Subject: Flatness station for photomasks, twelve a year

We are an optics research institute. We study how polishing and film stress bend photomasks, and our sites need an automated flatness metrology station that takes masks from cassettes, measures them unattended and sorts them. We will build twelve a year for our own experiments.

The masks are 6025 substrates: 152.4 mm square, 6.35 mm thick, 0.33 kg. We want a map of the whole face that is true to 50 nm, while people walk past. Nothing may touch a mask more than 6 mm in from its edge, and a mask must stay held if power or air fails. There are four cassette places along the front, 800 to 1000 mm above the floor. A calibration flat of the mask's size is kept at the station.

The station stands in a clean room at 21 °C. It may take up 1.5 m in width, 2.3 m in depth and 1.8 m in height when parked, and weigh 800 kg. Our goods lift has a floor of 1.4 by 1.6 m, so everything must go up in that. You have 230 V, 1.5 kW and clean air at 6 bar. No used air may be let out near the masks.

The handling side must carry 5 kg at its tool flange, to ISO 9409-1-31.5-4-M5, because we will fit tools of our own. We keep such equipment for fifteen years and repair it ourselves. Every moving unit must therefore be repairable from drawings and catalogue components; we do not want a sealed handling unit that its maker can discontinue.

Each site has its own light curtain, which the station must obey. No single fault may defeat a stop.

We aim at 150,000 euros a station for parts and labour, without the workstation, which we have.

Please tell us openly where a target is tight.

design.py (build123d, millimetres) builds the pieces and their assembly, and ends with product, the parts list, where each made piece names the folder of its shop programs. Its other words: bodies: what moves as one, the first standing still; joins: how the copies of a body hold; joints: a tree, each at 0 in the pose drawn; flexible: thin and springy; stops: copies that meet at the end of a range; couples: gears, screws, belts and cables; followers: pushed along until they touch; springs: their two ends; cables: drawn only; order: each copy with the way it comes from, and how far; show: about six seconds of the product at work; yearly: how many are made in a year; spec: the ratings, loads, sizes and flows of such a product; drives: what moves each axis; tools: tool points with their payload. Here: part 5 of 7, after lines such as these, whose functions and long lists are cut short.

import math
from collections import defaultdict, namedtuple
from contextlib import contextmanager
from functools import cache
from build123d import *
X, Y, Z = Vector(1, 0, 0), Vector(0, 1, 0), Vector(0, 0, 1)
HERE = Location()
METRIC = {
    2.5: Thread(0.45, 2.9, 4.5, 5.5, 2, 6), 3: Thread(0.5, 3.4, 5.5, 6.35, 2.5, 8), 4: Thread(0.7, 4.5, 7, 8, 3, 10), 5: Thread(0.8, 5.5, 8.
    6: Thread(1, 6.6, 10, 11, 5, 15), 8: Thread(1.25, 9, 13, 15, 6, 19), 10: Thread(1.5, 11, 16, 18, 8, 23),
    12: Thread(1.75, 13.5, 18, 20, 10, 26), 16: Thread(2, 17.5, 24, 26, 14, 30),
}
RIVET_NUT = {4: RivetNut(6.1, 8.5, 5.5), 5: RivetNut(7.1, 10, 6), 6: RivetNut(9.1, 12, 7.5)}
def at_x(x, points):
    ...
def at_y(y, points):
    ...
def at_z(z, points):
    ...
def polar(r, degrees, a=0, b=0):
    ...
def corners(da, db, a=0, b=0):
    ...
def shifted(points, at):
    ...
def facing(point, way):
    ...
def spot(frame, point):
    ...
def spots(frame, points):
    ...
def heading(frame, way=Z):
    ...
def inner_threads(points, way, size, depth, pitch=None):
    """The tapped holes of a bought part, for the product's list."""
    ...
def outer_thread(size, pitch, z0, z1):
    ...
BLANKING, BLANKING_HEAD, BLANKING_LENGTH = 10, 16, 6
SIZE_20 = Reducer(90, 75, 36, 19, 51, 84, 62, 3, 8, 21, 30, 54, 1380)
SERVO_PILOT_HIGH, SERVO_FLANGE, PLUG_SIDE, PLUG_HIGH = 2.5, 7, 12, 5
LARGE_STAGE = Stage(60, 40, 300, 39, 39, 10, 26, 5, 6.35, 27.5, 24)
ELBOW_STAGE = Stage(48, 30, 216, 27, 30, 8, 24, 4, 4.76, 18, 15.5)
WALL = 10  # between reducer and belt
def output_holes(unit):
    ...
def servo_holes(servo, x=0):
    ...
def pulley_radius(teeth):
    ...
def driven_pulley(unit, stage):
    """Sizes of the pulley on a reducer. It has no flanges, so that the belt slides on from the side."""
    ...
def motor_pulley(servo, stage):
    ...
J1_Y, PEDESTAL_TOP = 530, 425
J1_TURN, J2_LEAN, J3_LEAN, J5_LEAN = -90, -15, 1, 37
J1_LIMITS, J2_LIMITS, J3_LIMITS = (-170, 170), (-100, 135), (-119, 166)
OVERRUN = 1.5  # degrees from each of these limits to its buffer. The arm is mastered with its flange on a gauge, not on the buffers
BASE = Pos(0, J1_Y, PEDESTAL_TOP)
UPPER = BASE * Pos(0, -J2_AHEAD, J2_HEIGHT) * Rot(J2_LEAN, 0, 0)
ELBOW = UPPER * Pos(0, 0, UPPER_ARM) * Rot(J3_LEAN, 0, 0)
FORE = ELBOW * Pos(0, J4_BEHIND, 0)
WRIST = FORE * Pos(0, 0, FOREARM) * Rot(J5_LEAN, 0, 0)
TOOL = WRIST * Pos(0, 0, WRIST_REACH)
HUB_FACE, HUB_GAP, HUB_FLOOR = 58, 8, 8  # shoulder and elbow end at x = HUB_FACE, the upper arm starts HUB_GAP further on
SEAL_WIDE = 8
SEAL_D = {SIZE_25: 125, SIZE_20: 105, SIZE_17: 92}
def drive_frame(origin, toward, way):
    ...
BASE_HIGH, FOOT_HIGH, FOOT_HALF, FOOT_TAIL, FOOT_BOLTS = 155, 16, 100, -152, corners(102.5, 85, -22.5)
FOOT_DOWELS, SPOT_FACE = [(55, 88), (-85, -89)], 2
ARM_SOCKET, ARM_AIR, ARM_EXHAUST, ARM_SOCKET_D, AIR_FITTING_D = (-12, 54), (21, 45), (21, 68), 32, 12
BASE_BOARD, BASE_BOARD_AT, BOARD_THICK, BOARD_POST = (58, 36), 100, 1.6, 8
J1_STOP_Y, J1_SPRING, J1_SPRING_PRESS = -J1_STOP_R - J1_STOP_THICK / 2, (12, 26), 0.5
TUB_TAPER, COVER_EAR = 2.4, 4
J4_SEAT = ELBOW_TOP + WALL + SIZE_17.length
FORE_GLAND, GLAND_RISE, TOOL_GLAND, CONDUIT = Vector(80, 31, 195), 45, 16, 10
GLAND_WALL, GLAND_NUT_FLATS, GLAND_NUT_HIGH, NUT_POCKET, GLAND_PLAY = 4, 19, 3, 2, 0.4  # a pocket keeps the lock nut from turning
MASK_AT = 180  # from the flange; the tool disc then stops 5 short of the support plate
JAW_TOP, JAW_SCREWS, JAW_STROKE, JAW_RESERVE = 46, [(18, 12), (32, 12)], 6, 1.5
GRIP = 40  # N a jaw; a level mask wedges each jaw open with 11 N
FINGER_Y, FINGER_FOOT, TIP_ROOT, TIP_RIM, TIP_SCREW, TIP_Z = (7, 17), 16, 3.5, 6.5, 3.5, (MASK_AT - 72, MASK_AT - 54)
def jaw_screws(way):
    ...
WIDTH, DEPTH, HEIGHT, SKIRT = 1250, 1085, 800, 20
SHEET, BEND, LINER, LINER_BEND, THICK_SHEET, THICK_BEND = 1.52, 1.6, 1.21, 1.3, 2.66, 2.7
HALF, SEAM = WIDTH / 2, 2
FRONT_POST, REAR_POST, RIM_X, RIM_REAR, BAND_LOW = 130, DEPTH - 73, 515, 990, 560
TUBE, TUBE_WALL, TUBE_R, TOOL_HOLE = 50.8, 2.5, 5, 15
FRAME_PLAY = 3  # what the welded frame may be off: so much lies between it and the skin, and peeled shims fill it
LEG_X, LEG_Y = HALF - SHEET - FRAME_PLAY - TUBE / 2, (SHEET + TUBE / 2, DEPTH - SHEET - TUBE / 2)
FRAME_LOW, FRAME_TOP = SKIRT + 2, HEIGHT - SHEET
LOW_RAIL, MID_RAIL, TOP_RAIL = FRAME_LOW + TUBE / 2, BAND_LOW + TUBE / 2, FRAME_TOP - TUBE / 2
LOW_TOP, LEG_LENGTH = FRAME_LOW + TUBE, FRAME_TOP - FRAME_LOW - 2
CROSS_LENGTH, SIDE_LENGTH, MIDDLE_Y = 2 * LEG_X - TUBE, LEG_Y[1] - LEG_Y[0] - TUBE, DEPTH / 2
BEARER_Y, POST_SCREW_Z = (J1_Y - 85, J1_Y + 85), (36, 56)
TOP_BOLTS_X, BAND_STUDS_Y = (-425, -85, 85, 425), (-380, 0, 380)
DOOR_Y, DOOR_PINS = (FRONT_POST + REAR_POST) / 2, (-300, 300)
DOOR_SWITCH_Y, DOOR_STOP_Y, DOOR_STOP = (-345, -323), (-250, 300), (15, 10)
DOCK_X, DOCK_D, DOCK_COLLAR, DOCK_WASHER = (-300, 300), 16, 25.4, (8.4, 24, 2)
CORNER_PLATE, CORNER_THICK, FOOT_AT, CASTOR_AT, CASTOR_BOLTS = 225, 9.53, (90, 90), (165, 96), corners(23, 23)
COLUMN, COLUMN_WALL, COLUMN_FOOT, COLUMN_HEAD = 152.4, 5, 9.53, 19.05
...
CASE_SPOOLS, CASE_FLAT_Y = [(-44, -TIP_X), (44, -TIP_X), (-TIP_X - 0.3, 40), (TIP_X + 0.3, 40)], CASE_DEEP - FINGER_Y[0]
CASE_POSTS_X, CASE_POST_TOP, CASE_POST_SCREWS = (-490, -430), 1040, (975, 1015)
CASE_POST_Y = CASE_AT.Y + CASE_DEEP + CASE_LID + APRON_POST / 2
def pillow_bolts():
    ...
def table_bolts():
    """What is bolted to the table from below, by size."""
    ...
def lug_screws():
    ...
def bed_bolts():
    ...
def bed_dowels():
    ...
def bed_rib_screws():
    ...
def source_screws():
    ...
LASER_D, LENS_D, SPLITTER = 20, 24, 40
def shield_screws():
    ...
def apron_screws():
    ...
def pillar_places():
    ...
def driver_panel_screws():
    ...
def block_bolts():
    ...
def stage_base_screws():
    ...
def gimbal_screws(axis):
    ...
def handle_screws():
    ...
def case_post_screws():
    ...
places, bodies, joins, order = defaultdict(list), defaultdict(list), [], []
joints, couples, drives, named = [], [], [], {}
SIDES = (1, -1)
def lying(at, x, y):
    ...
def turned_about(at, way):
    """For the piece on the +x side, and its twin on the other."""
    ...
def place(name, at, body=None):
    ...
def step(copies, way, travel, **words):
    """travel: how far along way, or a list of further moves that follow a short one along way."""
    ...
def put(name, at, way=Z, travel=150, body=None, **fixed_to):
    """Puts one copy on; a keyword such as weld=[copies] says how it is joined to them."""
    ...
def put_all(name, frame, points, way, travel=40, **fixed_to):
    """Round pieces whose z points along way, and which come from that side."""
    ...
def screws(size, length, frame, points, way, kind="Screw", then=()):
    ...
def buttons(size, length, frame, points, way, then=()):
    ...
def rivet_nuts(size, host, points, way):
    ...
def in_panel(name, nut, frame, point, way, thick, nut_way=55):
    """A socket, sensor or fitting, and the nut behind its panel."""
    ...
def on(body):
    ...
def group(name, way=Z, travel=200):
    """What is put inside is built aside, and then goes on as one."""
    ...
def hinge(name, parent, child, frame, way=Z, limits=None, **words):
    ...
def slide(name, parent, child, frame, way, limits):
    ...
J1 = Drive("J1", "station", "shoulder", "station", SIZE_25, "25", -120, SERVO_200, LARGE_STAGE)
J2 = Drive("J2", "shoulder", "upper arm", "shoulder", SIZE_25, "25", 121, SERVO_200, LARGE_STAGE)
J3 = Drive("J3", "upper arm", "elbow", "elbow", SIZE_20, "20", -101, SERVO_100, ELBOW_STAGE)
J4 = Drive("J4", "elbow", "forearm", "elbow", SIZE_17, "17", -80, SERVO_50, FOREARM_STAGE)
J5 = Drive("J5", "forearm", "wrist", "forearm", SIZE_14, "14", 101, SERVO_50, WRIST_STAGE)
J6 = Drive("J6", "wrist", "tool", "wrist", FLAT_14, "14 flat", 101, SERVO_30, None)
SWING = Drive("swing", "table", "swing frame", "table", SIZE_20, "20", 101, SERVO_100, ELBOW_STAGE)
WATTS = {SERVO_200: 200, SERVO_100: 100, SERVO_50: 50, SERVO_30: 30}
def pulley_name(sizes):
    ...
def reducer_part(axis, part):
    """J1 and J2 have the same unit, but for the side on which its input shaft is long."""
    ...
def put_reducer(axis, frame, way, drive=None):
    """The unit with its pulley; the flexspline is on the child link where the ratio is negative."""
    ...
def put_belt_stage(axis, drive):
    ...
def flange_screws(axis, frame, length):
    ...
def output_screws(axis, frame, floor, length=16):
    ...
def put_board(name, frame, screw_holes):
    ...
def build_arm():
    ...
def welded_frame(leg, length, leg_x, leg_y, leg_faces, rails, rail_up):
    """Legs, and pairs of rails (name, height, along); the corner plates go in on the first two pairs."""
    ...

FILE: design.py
def put_feet(frames):
    for frame in frames:
        foot, castor = (spot(frame, (*at, 0)) for at in (FOOT_AT, CASTOR_AT))
        put("Levelling foot", Pos(foot.X, foot.Y, 0), -Z, 130)
        put("Nut M16", Pos(foot.X, foot.Y, LOW_TOP + CORNER_THICK), Z, 40)
        plate = Pos(castor.X, castor.Y, LOW_TOP) * Rot(0, 0, 0 if castor.X < 0 else 180)
        step([place("Castor fork", plate), place("Castor wheel", plate * facing((CASTOR_AXLE[0], 0, -CASTOR_AXLE[1]), Y))], -Z, 80)
        screws(6, 16, plate, at_z(-CASTOR_STEEL, CASTOR_BOLTS), -Z)


# Cases on the mounting rails: width, height, depth, grams, and what each is
RAIL_DEVICES = {
    "Main breaker": (72, 85, 70, 380, "two-pole isolator and breaker 230 V C10, with a 30 mA residual current trip of type B"),
    "Line filter": (45, 100, 80, 500, "low-leakage line filter 230 V 10 A, with earth terminal"),
    "Contactor": (45, 77, 85, 350, "three-pole contactor 230 V 12 A, 24 V coil, with mirror contact"),
    "Power supply": (60, 125, 115, 900, "power supply 230 V to 24 V 10 A"),
    "Safety relay": (90, 100, 115, 520, "configurable safety relay 24 V: eight two-channel inputs for contacts or semiconductors, six two-channel outputs of 3 A, monitored reset and contactor feedback"),
    "Signal block": (100, 90, 60, 250, "Ethernet input and output block 24 V, 16 in, 16 out"),
    "Terminal row": (72, 60, 45, 180, "terminal row 230 V 16 A with earth terminals"),
    "Servo driver": (40, 130, 115, 800, "servo driver 230 V 100 W, 3 A peak, brake output with a supply of its own, safe torque off, 3.6 V encoder backup"),
    "Stepper driver": (72, 100, 80, 400, "three-axis closed-loop stepper driver 24 V 3 A, encoder and limit inputs, safe torque off"),
    "Laser driver": (54, 100, 80, 300, "laser current, temperature and delay controller 24 V 0.8 A"),
    "Piezo driver": (54, 110, 90, 450, "three-channel piezo amplifier 24 V to 100 V"),
    "Computer": (90, 130, 115, 1500, "rail-mounted computer with frame grabber and three Ethernet ports, 24 V 60 W"),
}


def put_rail(frame, names):
    bar = put("Mounting rail", frame, X, 20)
    buttons(4, 10, frame, [(x, 0, 1) for x in DIN_SCREWS], Z)
    at = 12 - DIN_HALF
    for name in names:
        wide = RAIL_DEVICES[name][0]
        named[put(name, frame * Pos(at + wide / 2, 0, 0), X, 20, snap=bar)] = frame * Pos(at + wide / 2, 0, 0)
        at += wide + 8


def put_earth_point(name, frame, panel=None, thick=SHEET, stud="Earth stud"):
    """A lug on a serrated washer, which bites through the coat: on a stud in a panel, or else under a screw."""
    way, lug = heading(frame), frame * Pos(0, 0, EARTH_THICK)
    named[name, "earth"] = lug
    if panel:
        put(stud, frame * Pos(0, 0, -thick), -way, 20, press=panel)
    put("Lock washer", frame, way, 20)
    put("Earth lug", lug, way, 20)
    put("Nut M5" if panel else "Screw M5x12", lug * Pos(0, 0, EARTH_THICK), way, 20)


def put_pull(panel, at, way):
    put("Pull", lying(at, Y * way, Z), X * way, 30, snap=panel)

def build_cabinet_frame():
    rails, feet, legs = welded_frame("Cabinet leg", LEG_LENGTH, LEG_X, LEG_Y, lambda s: X * s, [
        ("Low cross rail", LOW_RAIL, X), ("Low side rail", LOW_RAIL, Y), ("Mid side rail", MID_RAIL, Y), ("Top cross rail", TOP_RAIL, X), ("Top side rail", TOP_RAIL, Y)], lambda s: Z)
    bearers = [put("Bearer rail", Pos(0, y, LOW_RAIL), Z, 800, weld=[rails[1, s] for s in SIDES]) for y in BEARER_Y]
    foot = put("Column foot", Pos(0, J1_Y, LOW_TOP), Z, 750, weld=bearers)
    column = put("Column", lying((0, J1_Y, LOW_TOP + COLUMN_FOOT + COLUMN_LENGTH / 2), Z, X), Z, 750, weld=foot)
    for way, (name, (start, end)) in zip(SIDES, BRACE_RUNS.items()):
        run, rise = polar(1, BRACE_SLOPE)
        slope = Vector(0, way * run, rise)
        put(name, lying(Vector(0, start, LOW_RAIL) + slope * (brace_length(name) / 2), slope, Vector(0, -way * rise, run)), Z, 800, weld=[rails[0, way], column])
    head = put("Column head", BASE, Z, 450, weld=column)
    decks = {y: put("Deck rail", Pos(0, y, MID_RAIL), Z, 250, weld=[rails[2, s] for s in SIDES]) for y in (WELL_MIDDLE + DECK_RAIL_Y, WELL_MIDDLE - DECK_RAIL_Y)}
    put_all("Pin 6x20", BASE, at_z(-12, FOOT_DOWELS), Z, press=head)
    for (sx, sy), leg in legs.items():
        rivet_nuts(5, leg, [(sx * (LEG_X + TUBE / 2), LEG_Y[sy < 0], z) for z in POST_SCREW_Z], X * sx)
    for bearer, y, more in zip(bearers, BEARER_Y, ([FRAME_EARTH_X], [])):
        rivet_nuts(5, bearer, [(x, y, LOW_TOP) for x in (*CONTROLLER_BOLTS_X, PANEL_BOLT_X, *more)], Z)
    for y, deck in decks.items():
        rivet_nuts(5, deck, [(s * x, y, WELL_FLOOR) for s in SIDES for x in DECK_SCREWS_X], Z)
        rivet_nuts(5, deck, [(PANEL_TOP_X, y, BAND_LOW)], -Z)
    for way in SIDES:
        rivet_nuts(5, rails[1, way], [(way * LEG_X, DOOR_Y + y, LOW_TOP) for y in DOOR_PINS], Z)
        rivet_nuts(4, rails[2, way], [(way * LEG_X, MIDDLE_Y + y, BAND_LOW) for y in DOOR_SWITCH_Y + DOOR_STOP_Y], -Z)
    put_feet(feet)


def build_electrics():
    with group("controller", -X, 400):
        controller = Pos(CONTROLLER_X, J1_Y, LOW_TOP)
        put("Arm controller", controller)
        put_earth_point("controller", controller * lying(CONTROLLER_EARTH, Z, X))
    screws(5, 12, HERE, [(x, y, LOW_TOP + 3) for x in CONTROLLER_BOLTS_X for y in BEARER_Y], Z)
    with group("electrics", X, 250):
        panel = put("Electrical panel", HERE)
        back = PANEL_FACE - THICK_SHEET
        rivet_nuts(4, panel, at_x(PANEL_FACE, panel_screws()), X)
        put_all("Panel grommet", HERE, at_x(PANEL_FACE, [PANEL_PORT]), X)
        put_all("Standoff", HERE, at_x(back, shifted(INTERFACE_HOLES, INTERFACE_AT)), X, side=-1, press=panel)
        put_rail(lying((PANEL_FACE, DIN_Y, DIN_Z[0]), Y, Z), ["Safety relay", "Power supply", "Signal block"])
        put_rail(lying((PANEL_FACE, DIN_Y, DIN_Z[1]), Y, Z), ["Contactor", "Contactor", "Line filter", "Main breaker", "Terminal row"])
        put_earth_point("electrical panel", lying((PANEL_FACE, *EARTH_AT), Y, Z), panel, THICK_SHEET)
        put_board("Interface board", lying((back + BOARD_POST, *INTERFACE_AT), Y, Z), INTERFACE_HOLES)
        put("Air set", lying((PANEL_FACE, *AIR_SET_AT), Y, Z), X, 20)
        screws(4, 12, HERE, at_x(PANEL_FACE + 3, shifted(AIR_SET_SCREWS, AIR_SET_AT)), X)
    screws(5, 12, HERE, [(PANEL_BOLT_X, y, LOW_TOP + THICK_SHEET) for y in BEARER_Y], Z, then=[X * -40, Z * 750])
    under_deck = [(PANEL_TOP_X, WELL_MIDDLE + s * DECK_RAIL_Y) for s in SIDES]
    step([place("Panel shim", Pos(*at, BAND_LOW - PANEL_SHIM)) for at in under_deck], X, 150)
    screws(5, 16, HERE, at_z(PANEL_TOP, under_deck), -Z)
    put_earth_point("frame", lying((FRAME_EARTH_X, BEARER_Y[0], LOW_TOP), -Y, X))
    for way in SIDES:
        put("Door switch", lying((way * LEG_X, MIDDLE_Y + sum(DOOR_SWITCH_Y) / 2, BAND_LOW), Y, -X), -Z, 20)
        screws(4, 20, HERE, [(way * LEG_X, MIDDLE_Y + y, BAND_LOW - 13) for y in DOOR_SWITCH_Y], -Z)
        behind_lip = [(way * LEG_X, MIDDLE_Y + y) for y in DOOR_STOP_Y]
        put_all("Door stop", HERE, at_z(BAND_LOW, behind_lip), -Z)
        screws(4, 20, HERE, at_z(BAND_LOW - DOOR_STOP[1], behind_lip), -Z)


def hang_panel(name, frame, earth, studs=()):
    """A panel that is lowered onto the top rails; earth: where its lug lies."""
    title = f"{name.lower()} {len(places[name]) + 1}"
    with group(title, Z, 820):
        panel = put(name, frame)
        if studs:
            put_all("Stud", frame, studs, -Z, 20, side=-1, press=panel)
        put_earth_point(title, frame * earth, panel)
    if studs:
        put_all("Nut M5", frame, [Vector(p) - Z * (SHEET + TUBE_WALL) for p in studs], -Z, 60)


def inlet(name, behind=0):
    return Vector(INLETS[name][0], DEPTH + behind, INLETS[name][1])


def dock_screws(rail_y, way, then):
    faces = [Vector(x, rail_y, LOW_RAIL) + way * (TUBE / 2) for x in DOCK_X]
    put_all("Dock washer", HERE, faces, way, [40, *then])
    screws(8, 20, HERE, [at + way * DOCK_WASHER[2] for at in faces], way, then=[way * 20, *then])


def build_skin():
    rim_earth = lying((*RIM_EARTH, FRAME_TOP), Y, X)
    hang_panel("Front panel", HERE, rim_earth)
    put_all("Small grommet", HERE, [SHELF_OUTLET], Z)
    stop = lying((HALF, *STOP_BUTTON), Y, Z)
    put("Stop guard", stop, X, 20)
    put("Stop button", stop, X, 100)
    put_all("Nut M22x1.5", stop, [(0, 0, -SHEET)], -Z, 55)
    hang_panel("Rear panel", turned_about((0, DEPTH, 0), -1), rim_earth, [(x, LEG_Y[0], HEIGHT) for x in TOP_BOLTS_X])
    for name, nut, what in (("Cable gland", "Nut M12x1.5", "mains"), ("Air fitting", "Nut M12x1", "air"), ("Guard socket", "Nut M12x1", "guard"), ("Cable gland", "Nut M12x1.5", "reset"),
                            ("Pendant socket", "Nut M12x1", "pendant"), ("Exhaust filter", "Nut M12x1", "exhaust")):
        in_panel(name, nut, HERE, inlet(what), Y, SHEET, [100, X * math.copysign(520, INLETS[what][0])])
    put_all("Grommet", HERE, [inlet("instrument")], Y)
    put_all("Dock pin", HERE, [(x, (DEPTH - SHEET + STAND_Y[0]) / 2, LOW_RAIL) for x in DOCK_X], Y, 70)
    dock_screws(LEG_Y[1], -Y, [Y * -45, Z * 900])
    for way in SIDES:
        for y, inward, post in zip(LEG_Y, (Y, -Y), (FRONT_POST, DEPTH - REAR_POST)):
            step([place("Panel shim", facing((way * (LEG_X + TUBE / 2), y, z), X * way)) for z in POST_SCREW_Z], inward, [post, X * way * 30])
        buttons(5, 16, HERE, [(way * HALF, y, z) for y in LEG_Y for z in POST_SCREW_Z], X * way)
        hang_panel("Side band", turned_about((way * HALF, DOOR_Y, 0), way), lying((*BAND_EARTH, FRAME_TOP), -X, Y), [(LEG_X - HALF, y, HEIGHT) for y in BAND_STUDS_Y])
    with group("shelf", Z, 40):
        middle = Vector(0, SHELF_Y + SHELF[0] / 2, HEIGHT + SHELF[1] / 2)
        shelf = put("Shelf", Pos(middle))
        for way in SIDES:
            put("Shelf cap", Pos(middle + X * way * (SHELF_HALF + THICK_SHEET / 2)), X * way, 20, weld=shelf)
        rivet_nuts(6, shelf, [(x, LEG_Y[0], HEIGHT) for x in TOP_BOLTS_X], -Z)
        rivet_nuts(6, shelf, [(x + a, b, SHELF_TOP) for x in LOAD_X for a, b in LOAD_SCREWS], Z)
    screws(6, 16, HERE, [(x, LEG_Y[0], FRAME_TOP - TUBE_WALL) for x in TOP_BOLTS_X], -Z, then=[Z * -60, Y * 150, Z * 300])


def build_load_plates():
    put_all("Cassette sensor", HERE, [(x, LOAD_SENSOR_Y, SHELF_TOP) for x in LOAD_X], Z, 50)
    put_all("Pin 5x16", HERE, [(x + a, b, SHELF_TOP - 4.5) for x in LOAD_X for a, b in LOAD_DOWELS], Z, press="Shelf-1")
    for name, z in (("Plate riser", SHELF_TOP), ("Load plate", SHELF_TOP + LOAD_THICK)):
        step([place(name, Pos(x, 0, z)) for x in LOAD_X], Z, 30)
    stops, top = [(x + a, b) for x in LOAD_X for a, b in LOAD_SCREWS], SHELF_TOP + 2 * LOAD_THICK
    step([place("Cassette stop", Pos(x, y, top)) for x, y in stops], Z, 20)
    buttons(6, 30, HERE, at_z(top + STOP_THICK - 3.8, stops), Z)
    buttons(4, 8, HERE, at_z(SHELF_TOP, SHELF_SCREWS), Z)


def build_well():
    for way in SIDES:
        frame = turned_about((0, WELL_MIDDLE, 0), way)
        with group(f"well half {len(places['Well half']) + 1}", Z, 1000):
            half = put("Well half", frame)
            put_all("Hard clinch nut", frame, at_z(WELL_FLOOR, HATCH_SCREWS), -Z, press=half)
            put_earth_point(half, frame * lying((*WELL_EARTH, WELL_FLOOR), Y, X), half, LINER, "Hard earth stud")
        buttons(5, 12, HERE, [(way * x, WELL_MIDDLE + s * DECK_RAIL_Y, FIXTURE_Z) for x in DECK_SCREWS_X for s in SIDES if s < 0 or x == DECK_SCREWS_X[0]], Z)
    for way in SIDES:
        put("Hatch plate", lying((0, WELL_MIDDLE, FIXTURE_Z + LINER / 2), X * way, Y), X * way, [200, Z * 1000])
        points = [(way * x, WELL_MIDDLE + y) for x, y in HATCH_SCREWS]
        put_all("Hatch washer", HERE, at_z(FIXTURE_Z + LINER, points), Z)  # serrated: they earth the plate through its coat
        buttons(4, 8, HERE, at_z(FIXTURE_Z + LINER + EARTH_THICK, points), Z)
    rack, nest = (Pos(way * FIXTURE_X, FIXTURE_Y, FIXTURE_Z) for way in (-1, 1))
    with group("rack", Z, 200):
        put("Rack floor", rack)
        step([place("Rack comb", rack * turned_about((way * COMB_X, 0, FIXTURE_FOOT), way)) for way in SIDES], Z, 20)
        screws(4, 16, rack, at_z(4.5, corners(COMB_X + 2, COMB_SCREWS[1])), -Z)
        for way in SIDES:
            side = rack * turned_about((0, way * RACK_DEEP / 2, 0), way)
            put("Rack side", side, Y * way, 20)
            buttons(4, 10, side, at_y(RACK_SIDE, rack_side_screws()), Y)
    with group("nest post", Z, 200):
        put("Nest foot", nest)
        put("Nest post", nest * Pos(0, 0, FIXTURE_FOOT), Z, 20)
        screws(4, 12, nest, at_z(4.5, NEST_POST_SCREWS), -Z)
    for frame in (rack, nest):
        screws(5, 16, frame, at_z(FIXTURE_FOOT - 5.5, FIXTURE_SCREWS), Z)
    top = Pos(FIXTURE_X, FIXTURE_Y, NEST_TOP)
    with group("nest plate", Z, 40):
        put_all("Nest peg", top, at_z(0, NEST_PEGS), Z, press=put("Nest plate", top))
        screws(4, 16, top, at_z(-NEST_THICK, NEST_PEGS), -Z)
    screws(4, 12, top, at_z(-4.5, NEST_POST_SCREWS), Z)
    put_all("Nest pad", top, at_z(0, NEST_PADS), Z)
    screws(3, 10, top, at_z(4, NEST_PADS), Z)


def hang_doors():
    for way, side in zip(SIDES, ("right", "left")):
        frame = turned_about((way * HALF, DOOR_Y, 0), way)
        lock = frame * lying((0, 0, LOCK_AT), Y, Z)
        put_all("Door shim", frame, [(LEG_X - HALF, y, LOW_TOP) for y in DOOR_PINS], Z)
        buttons(5, 16, frame, [(LEG_X - HALF, y, DOOR_SEAT) for y in DOOR_PINS], Z)
        with group(f"{side} door", Z, [DOOR_LIFT, X * way * 80]):
            door = put("Door", frame)
            put("Door ledge", frame, -X * way, 30, weld=door)
            put_pull(door, spot(frame, (0, 0, DOOR_PULL_Z)), way)
            put_earth_point(f"{side} door", frame * lying((DOOR_EARTH[0], DOOR_HALF - SHEET, DOOR_EARTH[1]), Z, -X), door)
            unit = step([place("Lock barrel", lock), place("Lock plug", lock, f"{side} lock")], X * way, 70)
            put_all("Nut M19x1", lock, [(0, 0, -SHEET)], -Z, 65)
        with on(f"{side} lock"):
            put("Lock cam", lock, -X * way, [LOCK_STEP_LONG + 1, Z * 150, X * way * -70, Z * 300])
            buttons(4, 8, lock, [(0, 0, -LOCK_LENGTH - LOCK_CAM)], -Z, then=[Z * 150, X * way * -70, Z * 300])
        hinge(f"{side} lock", "station", f"{side} lock", lock, Z, (0, 90), holds_by=unit)


def build_stand():
    rails, feet, legs = welded_frame("Stand leg", STAND_TOP - FRAME_LOW, STAND_LEG_X, STAND_LEG_Y, lambda s: Y,
                                     [(name, z, along) for z in (LOW_RAIL, STAND_RAIL) for name, along in (("Stand cross rail", X), ("Stand side rail", Y))], lambda s: X * s)
    seats_at = []
    for (x, y), stop in zip(ISOLATORS, CRADLE_STOPS):
        sx, sy = (1 if x > 0 else -1), (1 if y < STAND_MIDDLE else -1)
        seats_at.append(Pos(x, y, STAND_TOP) * Rot(0, 0, {(-1, 1): 0, (1, 1): 90, (1, -1): 180, (-1, -1): 270}[sx, sy]))
        plate = put("Isolator plate", seats_at[-1] * Pos(-6, -6, 0), Z, 30, weld=[rails[2, sy], rails[3, sx]])
        put("Cradle post", Pos(*stop, STAND_TOP + CORNER_THICK), Z, 30, weld=plate)
    earth = (STAND_LEG_X, STAND_Y[0] + TUBE, DUCT_SCREW_Z[0])
    rivet_nuts(5, legs[1, 1], [earth], Y)
    rivet_nuts(5, legs[1, -1], [(STAND_LEG_X, STAND_Y[1], z) for z in DUCT_SCREW_Z], Y)
    for k, z in ((1, LOW_RAIL), (3, STAND_RAIL)):
        rivet_nuts(5, rails[k, 1], [(STAND_HALF, y, z) for y in DRIVER_PANEL_SCREWS], X)
    put_earth_point("stand", lying(earth, X, -Z))
    put_feet(feet)
    for frame in seats_at:
        put("Isolator", frame * Pos(0, 0, CORNER_THICK), Z, 30)
        screws(6, 12, frame, at_z(CORNER_THICK + 5, shifted(ISOLATOR_BOLTS, (-6, -6))), Z)
    with group("cradle", Z, 90):
        cradle = put("Cradle", HERE)
        for y in RIBS_Y:
            put("Cradle rib", Pos(0, y, CRADLE_Z - TUBE / 2), -Z, 20, weld=cradle)
    screws(12, 30, HERE, at_z(CRADLE_TOP, ISOLATORS), Z)
    screws(8, 50, HERE, at_z(STAND_TOP + CORNER_THICK + CRADLE_POST + CRADLE_DROP + 50, CRADLE_STOPS), Z, "Set screw")
    put_all("Nut M8", HERE, at_z(CRADLE_TOP, CRADLE_STOPS), Z, 20)
    for way in SIDES:
        pivot = Pos(way * PIVOT_X, PIVOT_Y, PIVOT_Z)
        step([place("Pillow block", pivot), place("Pillow insert", pivot, "table")], Z, 30)
    screws(10, 25, HERE, at_z(CRADLE_TOP + 14, pillow_bolts()), Z)
    ram = Pos(*JACK_AT, TABLE_LOW - JACK_PAD)
    named["jack"] = step([place("Jack case", Pos(*JACK_AT, CRADLE_TOP)), place("Jack ram", ram, "jack ram")], Z, 220)
    screws(6, 20, HERE, at_z(CRADLE_TOP + 10, shifted(JACK_BOLTS, JACK_AT)), Z)
    put("Jack button", ram, Z, 20, "jack ram")


def build_side_cabinet():
    face = STAND_HALF + THICK_SHEET
    with group("drivers", X, 180):
        panel = put("Driver panel", HERE)
        rivet_nuts(4, panel, at_x(face, rail_screws(DRIVER_DIN_Y, DRIVER_DIN_Z)), X)
        put_all("Panel grommet", HERE, at_x(face, [DRIVER_PORT]), X)
        put_all("Panel grommet", HERE, at_y(DRIVER_BOX_Y[1], [DRIVER_OUTLET]), Y)
        put_earth_point("driver panel", lying((face, *DRIVER_EARTH_AT), Y, Z), panel, THICK_SHEET)
        put_rail(lying((face, DRIVER_DIN_Y, DRIVER_DIN_Z[0]), Y, Z), ["Computer", "Laser driver", "Piezo driver"])
        put_rail(lying((face, DRIVER_DIN_Y, DRIVER_DIN_Z[1]), Y, Z), ["Terminal row", "Power supply", "Stepper driver", "Servo driver"])
    screws(5, 12, HERE, at_x(face, driver_panel_screws()), X)
    with group("side frame", X, 180):
        frame = put("Cabinet frame", HERE)
        put_all("Cabinet pillar", HERE, at_x(STAND_HALF, pillar_places()), X, side=-1, weld=frame)
        for y in GUSSETS_Y:
            put("Cabinet gusset", Pos(0, y, 0), -X, 20, weld=frame)
    screws(6, 16, HERE, at_x(STAND_HALF - TUBE_WALL, pillar_places()), -X, then=[X * -70])
    with group("side cover", X, 140):
        cover = put("Side cabinet", HERE)
        put_pull(cover, (CABINET_X, *CABINET_PULL), 1)
        put_earth_point("side cabinet", lying((CABINET_EARTH[0], CABINET_Y[1] - SHEET, CABINET_EARTH[1]), Z, -X), cover)
    buttons(4, 8, HERE, at_x(CABINET_X, CABINET_SCREWS), X)
    with group("duct", Y, 30):
        put("Cable duct", HERE)
        for at in at_y(STAND_Y[1] + DUCT_DEEP, DUCT_SOCKETS.values()):
            in_panel("Network socket", "Nut M12x1", HERE, at, Y, SHEET, [25, X * -80])
        in_panel("Air fitting", "Nut M12x1", HERE, *at_y(STAND_Y[1] + DUCT_DEEP, [DUCT_EXHAUST]), Y, SHEET, [25, X * -80])
    buttons(5, 12, HERE, [(STAND_LEG_X, STAND_Y[1] + SHEET, z) for z in DUCT_SCREW_Z], Y)


def build_optics():
    up, back = heading(OPTIC), heading(OPTIC, Y)
    put_all("Pin 5x16", OPTIC, at_z(BED_TOP - 8, bed_dowels()), Z, press=put("Optics bed", OPTIC))
    put("Laser", OPTIC * Pos(*LASER_AT, BED_TOP), up, 30)
    screws(4, 12, OPTIC, at_z(BED_TOP + 3, shifted(LASER_SCREWS, LASER_AT)), Z)
    put_all("Cable gland", OPTIC, at_z(BED_TOP, [BED_HOLE]), Z)
    put("Bed gasket", OPTIC, up, 20, glue="Optics bed-1")
    with group("cavity", up, 170):
        bulkhead = put("Bulkhead", OPTIC)
        put("Arch gasket", OPTIC, back, 20, glue=bulkhead)
        put("Collimator", OPTIC * Pos(0, BULKHEAD_BACK - CUSHION - LENS_EDGE, 0), back, 50)
        put("Glass cushion", OPTIC * Pos(0, BULKHEAD_BACK - CUSHION, 0), back, 30)
        put("Clamp ring", OPTIC * Pos(0, BULKHEAD_BACK, 0), back, 30)
        screws(5, 14, OPTIC, at_y(BULKHEAD_BACK + CLAMP_THICK, CLAMP_SCREWS), Y)
        put("Glass cushion", OPTIC * Pos(0, CELL_DEEP + CLAMP_THICK + CUSHION - CUSHION_FREE, 0), -back, 20, glue=put("Cavity sleeve", OPTIC, -back, 40, glue=bulkhead))
        put_all("Flexure post", OPTIC, at_y(BULKHEAD_Y, FLEXURE_ENDS), -Y)
        with on("reference"), group("reference", -back, 40):
            cell = put("Reference cell", OPTIC)
            for third in THIRDS:
                put("Seat pad", OPTIC * third * Pos(0, -SEAT_PAD, 0), back, 60, glue=cell)
            put("Reference flat", OPTIC, back, 60)
            with group("clamp ring", back, 20):
                clamp = put("Clamp ring", OPTIC * Pos(0, CELL_DEEP, 0))
                for third in THIRDS:
                    put("Pressure pad", OPTIC * third * Pos(0, CELL_DEEP - PRESSURE_PAD, 0), -back, 20, glue=clamp)
            put_all("Washer M5", OPTIC, at_y(CELL_DEEP + CLAMP_THICK, CLAMP_SCREWS), Y)
            step([place("Flexure", OPTIC * third) for third in THIRDS], back, 20)
            screws(5, 16, OPTIC, at_y(FLEXURE_Y + FLEXURE_THICK, CLAMP_SCREWS), Y)
            for at in spots(OPTIC, at_y(CELL_DEEP + CLAMP_THICK, SHIFTERS)):
                named["phase"] = step([place("Shifter case", facing(at, back), "table"), place("Shifter rod", facing(at, back))], back, 40)
        screws(5, 40, OPTIC, at_y(BULKHEAD_BACK + CLAMP_THICK, SHIFTERS), Y)
        screws(5, 40, OPTIC, at_y(FLEXURE_Y, FLEXURE_ENDS), -Y, then=[back * -30])
        put_all("Bezel post", OPTIC, at_y(BULKHEAD_Y, BEZEL_POSTS), -Y, 100)
        put("Bezel", OPTIC, -back, 20)
        screws(5, 100, OPTIC, at_y(BEZEL_Y, BEZEL_POSTS), -Y)
        buttons(4, 6, OPTIC, at_y(BEZEL_Y, BEZEL_SCREWS), -Y)
    with group("mirror", up, 400):
        fold = OPTIC * MIRROR
        put("Mirror stand", fold)
        screws(5, 25, fold, at_y(MIRROR_STAND_Y - MIRROR_GAP + 25, MIRROR_PUSH), Y, "Set screw")
        with group("mirror plate", heading(fold, -Y), 20):
            put("Fold mirror", fold, heading(fold, -Y), 20, glue=put("Mirror plate", fold))
        screws(4, 30, fold, at_y(MIRROR_STAND_Y + MIRROR_BACK, MIRROR_PULL), Y)
    with group("source", up, 170):
        put("Source plate", OPTIC)
        beam = lambda x, z=0: OPTIC * Pos(x, BEAM_Y, z)
        put("Beam splitter", beam(SPLITTER_X), -back, 20, glue=put("Splitter mount", beam(SPLITTER_X), -back, 20))
        put("Camera", beam(SPLITTER_X, CAMERA_Z), -back, 20)
        for mount, barrel, x, d in (("Lens mount", "Focusing lens", LENS_X, LENS_D), ("Laser mount", "Fibre launch", LASER_X, LASER_D)):
            with group(mount.lower(), -back, 20):
                put(mount, beam(x))
                put(barrel, beam(x), X, 60)
                screws(4, 10, beam(x), [(0, -d / 2 - 10, 0)], -Y, "Set screw")
        screws(4, 20, OPTIC, at_y(BEAM_Y + SOURCE_GAP + SOURCE_THICK, source_screws()), Y)
    screws(6, 30, OPTIC, at_z(BED_TOP - BED_THICK + 7.4, bed_bolts()), -Z)


def build_baffle():
    up, right = heading(OPTIC), BAFFLE_X[1]
    put_all("Foot spacer", OPTIC, at_z(BED_TOP, BAFFLE_SCREWS), Z)
    with group("baffle", heading(OPTIC, Y), [1.5, up * 420]):
        walls = put("Light baffle", OPTIC)
        lid = put("Baffle lid", OPTIC, up, 420, weld=walls)
        for foot, wall in zip(BAFFLE_FEET, (walls, walls, lid, lid)):
            put("Baffle foot", OPTIC * foot, heading(OPTIC * foot, X), 20, weld=wall)
        put("Purge filter", OPTIC * lying((right, *PURGE_AT), Y, Z), X, 20)
        buttons(4, 10, OPTIC, at_x(right - SHEET, shifted(PURGE_SCREWS, PURGE_AT)), -X, then=[X * -20, up * -330])
        in_panel("Gauge port", "Nut M8x1", OPTIC, (right, *PURGE_TAP), X, SHEET, [30, up * -380])
        put_all("Fibre grommet", OPTIC, [(BAFFLE_X[0], BEAM_Y, 0)], -X)
    screws(4, 14, OPTIC, at_z(BAFFLE_Z[0] + BAFFLE_FOOT[2], BAFFLE_SCREWS), Z)


def build_covers():
    with group("housing pan", Z, 300):
        pan = put("Housing pan", HERE)
        for way in SIDES:
            put_all("Clinch nut", HERE, at_x(way * (PAN_HALF - SHEET), HOUSING_SCREWS), -X * way, press=pan)
            put_all("Cover washer", HERE, at_x(way * PAN_HALF, HOUSING_SCREWS), X * way, glue=pan)
    buttons(5, 12, HERE, [(s * UPRIGHT_MID, y, UPRIGHT_TOP + SHEET) for s in SIDES for y in PAN_SCREWS_Y], Z)
    with group("housing cover", Z, 250):
        cover = put("Housing cover", HERE)
        put_all("Clinch nut", HERE, at_y(SHIELD_BACK + SHEET, shield_screws()[1::2]), Y, press=cover)
        put_all("Clinch nut", HERE, at_z(HOUSING_TOP - SHEET, shifted(VENT_SCREWS, VENT_AT)), -Z, 220, press=cover)
        put("Fan grille", Pos(*VENT_AT, HOUSING_TOP), Z, 20)
        buttons(4, 8, HERE, at_z(HOUSING_TOP + SHEET, shifted(VENT_SCREWS, VENT_AT)), Z)
    for way in SIDES:
        buttons(4, 8, HERE, at_x(way * HOUSING_HALF, HOUSING_SCREWS), X * way)
    put_all("Shield spacer", HERE, at_y(APRON_Y, shield_screws()[::2]), -Y)
    with group("shield", -Y, 80):
        put("Hood", HERE, -Y, 20, weld=put("Shield", HERE))
        gauge = lying((GAUGE_AT[0], SHIELD_Y, GAUGE_AT[1]), X, Z)
        step([place("Gauge case", gauge), place("Gauge dial", gauge)], -Y, 60)
        put_all("Gauge ring", gauge, [(0, 0, -SHIELD_THICK)], -Z, 55)
        in_panel("Gauge port", "Nut M8x1", HERE, (GAUGE_PORT[0], SHIELD_Y, GAUGE_PORT[1]), -Y, SHIELD_THICK)
        in_panel("Button screw M3x8", "Nut M3", HERE, *at_y(SHIELD_Y, [GAUGE_SCREW]), -Y, SHIELD_THICK)
        for at in FLAP_SCREWS:
            in_panel("Button screw M3x8", "Nut M3", FLAP, at, -Y, SHIELD_THICK)
    buttons(4, 25, HERE, at_y(SHIELD_Y, shield_screws()[::2]), -Y)
    buttons(4, 8, HERE, at_y(SHIELD_Y, shield_screws()[1::2]), -Y)

def build_gimbal():
    centre = Pos(0, MASK_Y, GIMBAL_Z)
    with group("gimbal", Z, 30):
        cross = put("Gimbal cross", centre, body="gimbal")
        for way in (X, -X, Y, -Y):
            with on("gimbal"):
                put_all("Pin 5x20", centre, [way * (GIMBAL / 2 - 10)], way, press=cross)
            flat = way.X != 0
            put("Gimbal lug", centre * drive_frame(way * GIMBAL_LUG_AT, way, Z if flat else -Z), way, 20, "swing frame" if flat else "support plate")
    screws(4, 16, HERE, at_z(FRAME_FACE + 8, gimbal_screws(X)), Z)
    for name, at in zip(("tip", "trim"), TRIM_AT):
        named[name] = step([place("Trim motor", Pos(*at, FRAME_Z)), place("Trim rod", Pos(*at, ANVIL_Z), f"{name} rod")], -Z, 70)
        screws(TRIM_THREAD, 16, HERE, at_z(FRAME_FACE, shifted(TRIM_SCREWS, at)), Z)
    put_all("Trim spring", HERE, at_z(FRAME_FACE - SPRING_SEAT, TRIM_SPRINGS), Z)
    with on("support plate"):
        with group("support plate", Z, 80):
            put_all("Anvil", HERE, at_z(ANVIL_Z, TRIM_AT), Z, 70, side=-1, press=put("Support plate", HERE))
        screws(4, 14, HERE, at_z(WEB_Z - 8, gimbal_screws(Y)), -Z)
        top = Pos(0, 0, PLATE_Z[1])
        put_all("Mask support", top, at_z(0, STAGE_PEGS), Z)
        screws(3, 20, top, at_z(PEG_SCREW, STAGE_PEGS), Z)
        put("Mask rest", top, Z, 20)
        screws(3, 16, top, at_z(MASK_REST_SCREW, MASK_REST_SCREWS), Z)
        buttons(3, 8, top, at_z(0, PLATE_SCREWS), Z)
        put_all("Blanking screw", HERE, [PLATE_PLUG], X, 10)


def build_stage():
    base = put("Stage base", HERE)
    put_all("Pin 5x16", HERE, at_z(STAGE_TOP - 10, shifted(BLOCK_DOWELS, (BLOCK_X, SWING_Y))), Z, press=base)
    put_all("Pin 5x16", HERE, at_x(STAGE_BASE[0] + 8, BRACKET_DOWELS), -X, press=base)
    posts = put_all("Rest post", HERE, at_z(STAGE_TOP, REST_POSTS), Z)
    for post, at in zip(posts, REST_POSTS):
        put("Rest pad", facing((*at, FRAME_Z - REST_PAD), -Z), Z, 10, glue=post)
    put("Stage drum", Pos(0, MASK_Y, STAGE_TOP), Z, 150)
    screws(4, 20, HERE, at_z(STAGE_LOW + 7.05, shifted(DRUM_SCREWS, (0, MASK_Y))), -Z)
    axis = Pos(0, SWING_Y, SWING_Z)
    put("Stop post", axis, Z, 150)
    screws(8, 25, axis, [(0, y, STAGE_LOW + 9.05 - SWING_Z) for y in STOP_BOLTS], -Z)
    named["stop"], = screws(8, 50, axis, [(0, STOP_TIP - 50, -STOP_ARM)], -Y, "Set screw")
    put_all("Nut M8", axis, [(0, STOP_FACE, -STOP_ARM)], -Y, 20)
    with group("swing shaft", Z, 150):
        put("Swing shaft", axis, body="swing frame")
        frame = Pos(BLOCK_X, SWING_Y, SWING_Z)
        with group("bearing block", X, 80):
            block, seat = put("Bearing block", frame), frame * facing((0, 0, 0), X)
            outer, _ = step([place("Swing bearing outer ring", seat), place("Swing bearing inner ring", seat, "swing frame")], -X, 20)
            joins.append([outer, block, "press"])
    screws(6, 25, HERE, at_z(STAGE_LOW + 7.05, block_bolts() + REST_POSTS), -Z)
    put("Key", axis, Z, 20, "swing frame")
    with group("swing drive", -X, 60):
        put("Drive bracket", HERE)
        put_reducer(SWING, SWING_DRIVE, X, SWING_DRIVE)
        flange_screws(SWING, SWING_DRIVE, 25)
        with on("swing frame"):
            put("Swing hub", SWING_DRIVE * Pos(0, 0, SIZE_20.length), X, 30)
            output_screws(SWING, SWING_DRIVE, HUB_FLOOR)
        put_belt_stage(SWING, SWING_DRIVE)
        put("Belt guard", SWING_DRIVE, -X, 160)
        screws(4, 12, SWING_DRIVE, at_z(-WALL - COVER_EAR, GUARD_SCREWS), -Z)
    screws(6, 20, HERE, at_x(STAGE_BASE[0] - WALL, BRACKET_SCREWS), -X)
    with on("swing frame"):
        screws(5, 8, axis, [(SWING_HUB_X + KEY_AT, 0, KEY_FLOOR + KEY + 8)], Z, "Set screw")


def build_calibration_case():
    case = Pos(CASE_AT)
    lid = put("Calibration lid", case)
    step([place("Case post", Pos(x, CASE_POST_Y, 0)) for x in CASE_POSTS_X], Y, 20)
    screws(5, 35, case, at_y(CASE_DEEP + CASE_LID + APRON_POST, case_post_screws()), Y)
    spools = put_all("Finger tip", case, at_y(CASE_FLAT_Y, CASE_SPOOLS), -Y, press=lid)
    screws(3, 20, case, at_y(CASE_FLAT_Y - TIP_SCREW, CASE_SPOOLS), -Y)
    put("Calibration flat", case * Pos(0, CASE_FLAT_Y, 0), Z, 240, rests=spools[:2])
    with group("case", -Y, 40):
        put("Calibration case", case)
        put_all("Blanking screw", case, [CASE_PLUG], X, 10)
        buttons(3, 8, case, CASE_RIM_SCREWS["top"], Z)
        buttons(3, 8, case, CASE_RIM_SCREWS["side"], X)
        put_all("Case leg", case, at_y(0, CASE_LEGS), -Y)
        screws(8, 25, case, at_y(CASE_WALL, CASE_LEGS), Y)
        step([place("Handle", case * lying((x, 0, 0), X, Z)) for x in HANDLE_X], -Y, 20)
        buttons(4, 12, case, at_y(-4, handle_screws()), -Y)
    buttons(4, 12, case, at_y(CASE_DEEP + CASE_LID, CASE_LID_SCREWS), Y)


def build_table():
    put("Table", HERE)
    step([place("Pivot lug", turned_about((s * LUG_X, PIVOT_Y, PIVOT_Z), s)) for s in SIDES], -Z, 20)
    screws(6, 25, HERE, at_z(TABLE_LOW - 14, lug_screws()), -Z)
    put("Jack pad", Pos(*JACK_AT, TABLE_LOW), -Z, 20)
    screws(6, 16, HERE, [(x, JACK_AT[1], TABLE_LOW - JACK_PAD) for x in (-28, 28)], -Z)
    step([place("Left upright", HERE), place("Right upright", HERE)], Z, 20)
    screws(10, 60, HERE, at_z(TABLE_LOW + TABLE_SINK, table_bolts()[10]), -Z)
    buttons(5, 12, HERE, at_x(UPRIGHT_X + UPRIGHT_THICK, UPRIGHT_SCREWS), X)
    put_earth_point("table", lying((*TABLE_EARTH, TABLE_TOP), -Y, X))
    put("Cable arm", HERE, Y, 20)
    screws(5, 20, HERE, at_y(UPRIGHT_Y[1] + 12, CABLE_ARM_SCREWS), Y)
    step([place("Bed rib", Pos(x, 0, 0)) for x in BED_RIB_X], Z, 20)
    step([place("Apron post", Pos(x, APRON_POST_Y, 0)) for x in APRON_POSTS_X], -Y, 80)
    screws(8, 60, HERE, at_z(TABLE_LOW + TABLE_SINK, table_bolts()[8][:-2]), -Z)
    with group("apron", -Y, 60):
        put_all("Clinch nut", HERE, at_y(APRON_Y + SHEET, shield_screws()[::2]), Y, press=put("Apron", HERE))
        for at in at_y(APRON_Y, ARCH_SCREWS):
            in_panel("Button screw M3x8", "Nut M3", HERE, at, -Y, SHEET)
    buttons(4, 10, HERE, at_y(APRON_Y, apron_screws()), -Y)
    with group("optics", Z, 250):
        build_optics()
    screws(6, 30, OPTIC, at_z(BED_TOP - 7.4, bed_rib_screws()), Z)
    for way in SIDES:
        screws(8, 55, OPTIC, at_x(way * (UPRIGHT_X + UPRIGHT_THICK - 10.8), BED_SCREWS), X * way)
    build_baffle()
    build_covers()
    step([place("Stage rail", Pos(0, y, TABLE_TOP)) for y in STAGE_RAILS_Y], Z, 20)
    screws(6, 16, HERE, [(x, y, STAGE_LOW - 6.7) for x in STAGE_RAIL_SCREWS for y in STAGE_RAILS_Y], Z)
    with group("stage", -Y, 500):
        build_stage()
    screws(6, 20, HERE, at_z(STAGE_TOP - 7.05, stage_base_screws()), Z)
    with on("swing frame"):
        with group("mask plate", Z, 100):
            put("Swing frame", HERE)
            build_gimbal()
        screws(5, 20, HERE, [(x, SWING_Y, FRAME_FACE - 5.7) for x in TONGUE_SCREWS], Z)
    with group("calibration case", Z, 900):
        build_calibration_case()
    screws(8, 60, HERE, at_z(TABLE_LOW + TABLE_SINK, table_bolts()[8][-2:]), -Z)


with group("handler"):
    build_cabinet_frame()
    build_electrics()
    build_skin()
    with group("arm", Z, 480):
        build_arm()
    for way in SIDES:
        screws(10, 30, BASE, at_z(FOOT_HIGH - SPOT_FACE, [p for p in FOOT_BOLTS if p[1] * way > 0]), Z, then=[Y * way * 120, Z * 500])
    hang_doors()
    build_well()
    build_load_plates()
with group("instrument", Y, 300):
    build_stand()
    with on("table"):
        with group("table", Z, 100):
            build_table()
        for way in SIDES:
            put("Pivot pin", facing((way * (LUG_X - LUG_THICK / 2), PIVOT_Y, PIVOT_Z), X * way), -X * way, 70)
            screws(5, 8, turned_about((way * LUG_X, PIVOT_Y, PIVOT_Z), way), [(0, -PIVOT_D / 2 - 8 + 0.005, 0)], -Y, "Set screw")
dock_screws(STAND_LEG_Y[0], Y, [Z * 120, X * -1000])
build_side_cabinet()
put("Mains plug", lying((*PLUG_AT, PLUG_D / 2), X, -Z))
put("Reset button", Pos(*RESET_AT, 0))
put("Mask", TOOL * Pos(0, 0, MASK_AT), heading(TOOL), 50, "tool")

# ---------------------------------------------------------------- axes

for axis, frame, way, limits, drawn, rated, peak, speed in (
        (J1, BASE, Z, J1_LIMITS, J1_TURN, 86, 217, 180), (J2, UPPER, X, J2_LIMITS, J2_LEAN, 86, 217, 150), (J3, ELBOW, X, J3_LIMITS, J3_LEAN, 38, 107, 180),
        (J4, FORE * Pos(0, 0, J4_SEAT), Z, (-190, 190), 0, 12, 36, 240), (J5, WRIST, X, (-120, 120), J5_LEAN, 10, 28, 220), (J6, TOOL, Z, (-360, 360), 0, 5, 11, 300),
        (SWING, Pos(0, SWING_Y, SWING_Z), -X, (0, 90 - LEAN), 0, 38, 107, 30)):
    hinge(axis.name, axis.parent, axis.child, frame, way, [limit - drawn for limit in limits])
    drives.append({"joint": axis.name, "by": named[axis, "motor"], "rated": rated, "peak": peak, "speed": speed, "brake": True})

stops = [{"joint": "swing", "at": 90 - LEAN, "between": ["Swing frame-1", named["stop"]]}]
for joint, limits, drawn, moving, met in (("J1", J1_LIMITS, J1_TURN, "Stop dog-1", ["Stop block-1"] * 2), ("J2", J2_LIMITS, J2_LEAN, "Pin 10x30-1", ["Shoulder pad-1", "Shoulder pad-2"]),
                                          ("J3", J3_LIMITS, J3_LEAN, "Pin 8x30-1", ["Elbow pad-1", "Elbow pad-2"])):
    stops += [{"joint": joint, "at": limit - drawn + math.copysign(OVERRUN, limit), "between": [moving, end]} for limit, end in zip(limits, met)]

followers = []
for name, parent, child, frame, way, limits, ram, carrier, top, arm, pushed, rated, speed in (
        ("tilt", "station", "table", Pos(0, PIVOT_Y, PIVOT_Z), X, (-1, 2), "jack ram", "station", (*JACK_AT, TABLE_LOW), JACK_AT[1] - PIVOT_Y, "Jack pad-1", 4000, 4),
        ("tip", "swing frame", "gimbal", Pos(0, MASK_Y, GIMBAL_Z), X, (-0.5, 0.5), "tip rod", "swing frame", (*TRIM_AT[0], ANVIL_Z), TRIM_ARM, "Anvil-1", 80, 2),
        ("trim", "gimbal", "support plate", Pos(0, MASK_Y, GIMBAL_Z), -Y, (-0.5, 0.5), "trim rod", "swing frame", (*TRIM_AT[1], ANVIL_Z), TRIM_ARM, "Anvil-2", 80, 2)):
    actuator = named["jack" if name == "tilt" else name]
    hinge(name, parent, child, frame, way, [1.2 * limit for limit in limits])
    slide(ram, carrier, ram, Pos(top), Z, [round(arm * math.radians(limit), 1) for limit in limits])
    followers.append({"joint": name, "between": [pushed, "Jack button-1" if name == "tilt" else actuator[1]], "toward": -1})
    drives.append({"joint": ram, "by": actuator, "rated": rated, "peak": 1.5 * rated, "speed": speed, "brake": True})

slide("phase", "table", "reference", OPTIC, -Y, (0, SHIFTER_STROKE))
drives.append({"joint": "phase", "by": named["phase"], "rated": 300, "peak": 1000, "speed": 1, "brake": False})


def parents_first(remaining, known=("station",)):
    ready = [joint for joint in remaining if joint["on"] in known]
    return ready + parents_first([j for j in remaining if j not in ready], [j["moves"] for j in ready]) if ready else []

# ---------------------------------------------------------------- the list of pieces

CAST, ALUMINIUM, STEEL, SHEET_STEEL, STAINLESS, ACETAL = "aluminium A356", "aluminium 6061-T6", "mild steel S235", "steel DC01", "stainless steel 304", "acetal (POM)"
WHITE, GREY, BLACK, DARK, BRIGHT = "#f2f2f0 paint", "#dcdcda paint", "#1b1b1d paint", "#3a3c40 paint", "aluminium"
ANODISED = "black anodised"
MADE = [
    (CAST, WHITE, "Base, Shoulder, Upper arm, Elbow, Forearm, Wrist"),
    ("PA12", WHITE, "Shoulder cover, Elbow cover, Belt cover, Encoder cover"),
    ("PA12", BLACK, "Belt guard, Cavity sleeve"),
    ("PA12", "white plastic", "Plug holder"),
    ("aluminium 5052-H32", WHITE, "Shoulder lid, Elbow lid"),
    (ALUMINIUM, WHITE, "Base deck, Base collar, Forearm collar, Wrist neck"),
    (ALUMINIUM, BRIGHT, "Large motor plate, Small motor plate, Large motor post, Small motor post, Large sleeve, Small sleeve, Trunnion, Load plate, Plate riser, Cassette stop, Nest post, Stage rail, Swing hub"),
    (ALUMINIUM, "dark grey anodised", "Bezel"),
    (ALUMINIUM, ANODISED, "Shoulder ring, Elbow ring, Tool disc, Gripper body, Finger, Rack side, Nest foot, Nest plate, Table, Left upright, Right upright, Cable arm, Optics bed, Bulkhead, Reference cell, "
                       "Clamp ring, Bezel post, Mirror stand, Source plate, Laser mount, Lens mount, Splitter mount, Apron post, Case post, Stage base, Stage drum, Bearing block, Drive bracket, Swing frame, "
                       "Bed rib, Mirror plate, Flexure post, Gimbal cross, Gimbal lug, Support plate, Calibration case, Calibration lid, Case leg, Pivot lug, Stop post"),
    ("aluminium 5052-H32", ANODISED, "Gripper lid, Cover plate, Light baffle, Baffle lid, Baffle foot, Fan grille"),
    (ACETAL, "white plastic", "Finger tip, Mask support, Mask rest, Nest peg, Nest pad"),
    ("PET", "white plastic", "Seat pad"),
    (ACETAL, "black plastic", "Rack floor, Rack comb"),
    ("rubber FKM", "black rubber", "Pressure pad"),
    ("rubber NBR", "black rubber", "Shoulder pad, Elbow pad, Plug pad"),
    ("stainless spring steel 301", "stainless steel", "Flexure"),
    ("foam", "black rubber", "Forearm gasket, Glass cushion, Bed gasket, Arch gasket"),
    (STEEL, DARK, "Cabinet leg, Low cross rail, Top cross rail, Bearer rail, Deck rail, Low side rail, Mid side rail, Top side rail, Corner plate, Column foot, Column, Column head, Front brace, Rear brace, "
                  "Stand leg, Stand cross rail, Stand side rail, Isolator plate, Cradle, Cradle rib, Cradle post, Cabinet frame, Cabinet pillar, Cabinet gusset"),
    (STEEL, "zinc steel", "Large nut plate, Small nut plate"),
    ("steel C45", "zinc steel", "Stop block, Stop cage, Stop dog"),
    ("tool steel O1", "blackened steel", "Jack pad"),
    (SHEET_STEEL, GREY, "Front panel, Rear panel, Side band, Door, Door ledge, Side cabinet, Housing pan, Housing cover, Apron"),
    ("galvanised steel DX51D", "zinc steel", "Electrical panel, Driver panel, Connector panel"),
    (STAINLESS, GREY, "Shield"),
    (STAINLESS, "#505357 paint", "Well half, Hatch plate"),
    (STAINLESS, "stainless steel", "Shelf, Shelf cap, Hood, Cable duct, Rest post, Swing shaft, Pivot pin, Dock pin, Tool flange, Trim spring"),
    ("FR4", "green plastic", "Backup board, Interface board"),
]


def bought(what, finish, grams, threads=(), **words):
    return {"bought": what, "finish": finish, "grams": round(grams, 1), **({"threads": list(threads)} if threads else {}), **words}


def panel_nut(size, pitch, high, grams):
    return bought(f"panel nut M{size}x{pitch}", "stainless steel", grams, inner_threads([(0, 0, high)], Z, size, high, pitch))


def drive_pieces():
    for axis in (J1, J2, J3, J4, J5, J6):
        unit, servo, watts = axis.unit, axis.servo, WATTS[axis.servo]
        what = f"strain wave unit size {axis.size}, {abs(axis.ratio) // 10 * 10}:1, with crossed roller bearing"
        for part, share in (("Flexspline", 0.22), ("Roller outer ring", 0.26), ("Roller inner ring", 0.07), ("Circular spline", 0.3), ("Wave generator", 0.15)):
            threads = inner_threads(at_z(unit.length, output_holes(unit)), Z, unit.screw, 10) if part == "Circular spline" else ()
            yield reducer_part(axis, part), bought(what, "steel", share * unit.grams, threads)
        what = f"AC servo motor 230 V {watts} W with 24 V brake and absolute encoder"
        for part, share, finish in (("stator", 0.5, BLACK), ("rotor", 0.15, "steel"), ("brake", 0.28, BRIGHT), ("encoder", 0.07, "black plastic")):
            yield f"Servo {watts} W {part}", bought(what, finish, share * servo.grams, inner_threads(at_z(0, servo_holes(servo)), Z, servo.screw, SERVO_FLANGE) if part == "stator" and not axis.stage else ())
        if axis.stage:
            for sizes in (driven_pulley(unit, axis.stage), motor_pulley(servo, axis.stage)):
                teeth, bore, wide, _, hub, _, screw_at = sizes
                r = hub / 2 or pulley_radius(teeth)
                yield pulley_name(sizes), bought(f"timing pulley 3 mm pitch, {teeth} teeth, {wide} wide, bore {bore} with keyway", BRIGHT, teeth ** 2 / 60, inner_threads([(r, 0, screw_at)], X, 3, r - bore / 2))
            yield f"Belt {axis.stage.belt}", bought(f"timing belt 3 mm pitch, {axis.stage.belt} long", "black rubber", axis.stage.belt / 40, material="rubber", flexible=True)
        if unit in SEAL_D:
            yield f"Lip seal {unit.d}", bought(f"lip seal {unit.d}x{SEAL_D[unit]}x{SEAL_WIDE} NBR", "black rubber", unit.d / 4, material="rubber NBR")


STANDARD = {"Screw": "ISO4762", "Button screw": "ISO7380", "Set screw": "ISO4026", "Pin": "ISO2338"}
GRIPPER, LOCK, CASTOR = f"parallel gripper air cylinder, spring closed, {GRIP} N and {JAW_STROKE + JAW_RESERVE} mm a jaw", f"cam lock 19 mm, {LOCK_LENGTH:.0f} long", "heavy-duty swivel castor 50 mm, steel wheel, rated 200 kg"
JACK, GAUGE = "screw actuator 24 V 3 A, 4 kN, 50 mm stroke, self-locking, with absolute encoder and set limit switches", "differential pressure gauge 0 to 250 Pa"
TRIM = "stepper linear actuator size 11, 24 V 0.7 A, 80 N, self-locking, with encoder and home switch"
SHIFTER = "preloaded, flexure-guided piezo actuator 100 V, 15 micron stroke"
BOUGHT = {
    **dict(drive_pieces()),
    **{name: {"bought": f"{STANDARD[kind]} {size}", "finish": "zinc steel" if kind == "Screw" else "stainless steel"} for name in places for kind, _, size in [name.rpartition(" ")] if kind in STANDARD},
    **{name: bought(what, "#8d9196 plastic", grams) for name, (*_, grams, what) in RAIL_DEVICES.items()},
    **{f"Rivet nut M{size}": bought(f"thin-head steel rivet nut M{size}", "zinc steel", nut.length * (nut.hole ** 2 - size ** 2) / 170, inner_threads([(0, 0, nut.thread - nut.length)], Z, size, nut.thread)) for size, nut in RIVET_NUT.items()},
    "Nut M3": {"bought": "ISO4032 M3"}, "Nut M5": {"bought": "ISO4032 M5"}, "Nut M8": {"bought": "ISO4035 M8"}, "Nut M16": {"bought": "ISO4035 M16"}, "Nut M8x1": {"bought": "ISO4035 M8x1"},
    "Nut M12x1": {"bought": "ISO4035 M12x1"}, "Nut M12x1.5": {"bought": "ISO4035 M12x1.5"},
    "Nut M16x1.5": panel_nut(TOOL_GLAND, 1.5, GLAND_NUT_HIGH, 3), "Nut M19x1": panel_nut(19, 1, 4, 5), "Nut M22x1.5": panel_nut(22, 1.5, 5, 4), "Nut M32x1": panel_nut(ARM_SOCKET_D, 1, 4, 10), "Gauge ring": panel_nut(GAUGE_BODY, 2, 6, 40),
    "Clinch nut": {"bought": "CLINCH M4"}, "Standoff": {"bought": f"STANDOFF M3x{BOARD_POST}"}, "Stud": {"bought": "STUD M5x12"}, "Earth stud": {"bought": "STUD M5x12"},
    # The well's stainless sheet takes clinch parts of hardened stainless steel, which are rated for sheet up to 92 HRB
    **{name: {"bought": size, "material": "stainless steel 420", "finish": "stainless steel"} for name, size in (("Hard clinch nut", "CLINCH M4"), ("Hard earth stud", "STUD M5x12"))},
    "Hatch washer": bought("serrated lock washer DIN 6798 M4", "zinc steel", 0.2), "Dock washer": bought("large washer ISO 7093 M8", "zinc steel", 6.2),
    "Lock washer": bought("serrated lock washer DIN 6798 M5", "zinc steel", 0.3), "Earth lug": bought("crimp ring lug M5 for 2.5 mm2", "brass", 1.2),
    "Cable gland": {"bought": "GLAND M12", "finish": "black plastic"}, "Conduit gland": {"bought": f"GLAND M{TOOL_GLAND}", "finish": "black plastic"},
    "Rest pad": {"bought": f"FOOT 12x{REST_PAD}"},
    "Blanking screw": bought(f"ultra-low head screw M{BLANKING}x{BLANKING_LENGTH}", "stainless steel", 5.5, outer_thread(BLANKING, METRIC[BLANKING].pitch, 0, -BLANKING_LENGTH)),
    "Swing bearing outer ring": {"bought": "BEARING 6904"}, "Swing bearing inner ring": {"bought": "BEARING 6904"},
    "Wrist bearing outer ring": bought("ball bearing 6808, 40x52x7", "steel", 19), "Wrist bearing inner ring": bought("ball bearing 6808, 40x52x7", "steel", 14),
    "Buffer": bought("rubber buffer with M5 stud", "white plastic", 8, outer_thread(5, 0.8, 0, -5)),
    "Arm socket": bought("keyed circular socket MIL-DTL-38999 17-35, M32, 55 contacts, 400 V 5 A", "stainless steel", 90, outer_thread(ARM_SOCKET_D, 1, 0, -10)),
    "Backup cell": bought("lithium primary cell ER14505, 3.6 V 2.4 Ah, in a fused case with lead and keyed plug", "black plastic", 30),
    "Air fitting": bought("bulkhead push-in fitting for 4 mm tube", "chrome", 18, outer_thread(AIR_FITTING_D, 1, 0, -16)),
    "Exhaust filter": bought("bulkhead clean exhaust filter 0.01 micron, for 4 mm tube", "white plastic", 25, outer_thread(AIR_FITTING_D, 1, 0, -16)),
    "Joint plug": bought("slim keyed in-line plug and socket, 7 contacts, 250 V 5 A", "black plastic", 2.5, material="PBT-GF30"),
    "Air coupler": bought("push-in coupler for 2.5 mm tube", "blue plastic", 1.5, material="PBT-GF30"),
    **{f"{size} bush": bought(f"push-on insulating bush with a round mouth, for {stage.sleeve_d} mm tube", "white plastic", stage.sleeve_d / 8, material="PA6") for size, stage in (("Large", LARGE_STAGE), ("Small", ELBOW_STAGE))},
    "Stop spring": bought("polyurethane rod spring {}x{}, 95 Shore A".format(*J1_SPRING), "red plastic", 3.5, material="rubber"),
    "Wave washer": bought("wave spring washer for a 40 mm shaft, 2.5 free, 40 N at 1.5", "steel", 1, material="spring steel"),
    "Mask sensor": bought("reflective sensor M8, 24 V 20 mA", "stainless steel", 12, outer_thread(8, 1, 0, -10)),
    "Cassette sensor": bought("reflective sensor M12 with background suppression, range 2 to 30 mm, 24 V 15 mA", "black plastic", 30, outer_thread(12, 1, 0, -35)),
    "Gauge port": bought("static pressure port M8", "stainless steel", 10, outer_thread(8, 1, 0, -10)),
    "Gripper cylinder": bought(GRIPPER, BLACK, 160),
    **{name: bought(GRIPPER, "steel", 30, inner_threads(at_z(JAW_TOP, jaw_screws(way)), Z, 3, 5.5)) for way, name in zip(SIDES, ("Left jaw", "Right jaw"))},
    "Gripper valve": bought("solenoid valve 3/2 with piped exhaust, 24 V 1 W", "black plastic", 20),
    "Mask": bought("photomask substrate 6025", "clear", 325, material="glass", prop=True),
    "Levelling foot": bought("levelling foot M16 with rubber pad", "zinc steel", 300, outer_thread(16, 2, 115, 26)),
    "Castor fork": bought(CASTOR, "zinc steel", 370), "Castor wheel": bought(CASTOR, "blackened steel", 360),
    "Pull": bought("snap-in flush pull", "black plastic", 35, material="ABS"),
    "Lock barrel": bought(LOCK, "chrome", 80, outer_thread(19, 1, 0, -20)),
    "Lock plug": bought(LOCK, "chrome", 35, inner_threads([(0, 0, -LOCK_LENGTH - LOCK_CAM)], -Z, 4, 10)),
    "Lock cam": bought("stepped cam for a cam lock", "zinc steel", 32),
    "Door switch": bought("two-channel inductive safety door sensor 24 V, flush, 3.2 mm assured range", "red plastic", 25),
    "Reset button": bought("reset push button 24 V in a wall box, with 5 m of lead", "#2f5fa8 plastic", 160),
    "Door stop": bought(f"nylon spacer 4.5x{DOOR_STOP[0]}x{DOOR_STOP[1]}", "white plastic", 2, material="PA6"),
    **{name: bought(f"laminated shim washer 5.5x{d}x{2 * FRAME_PLAY}, peeled to fit", "stainless steel", grams) for name, d, grams in (("Panel shim", 15, 3.6), ("Door shim", DOOR_SHIM_D, 10))},
    "Cover washer": {"bought": "NYLON M4"}, "Foot spacer": bought(f"spacer 4.5x9x{CUSHION}", BRIGHT, 0.3),
    "Fibre grommet": bought(f"slit sealing grommet for a {FIBRE} mm lead, {FIBRE_HOLE} mm hole", "black rubber", 0.7, material="rubber"),
    "Stop guard": bought("guard for a 22 mm stop button", "#e8c020 plastic", 30),
    "Stop button": bought("emergency stop button 22 mm, two contacts, 24 V", "#b8281e plastic", 70, outer_thread(22, 1.5, 0, -14)),
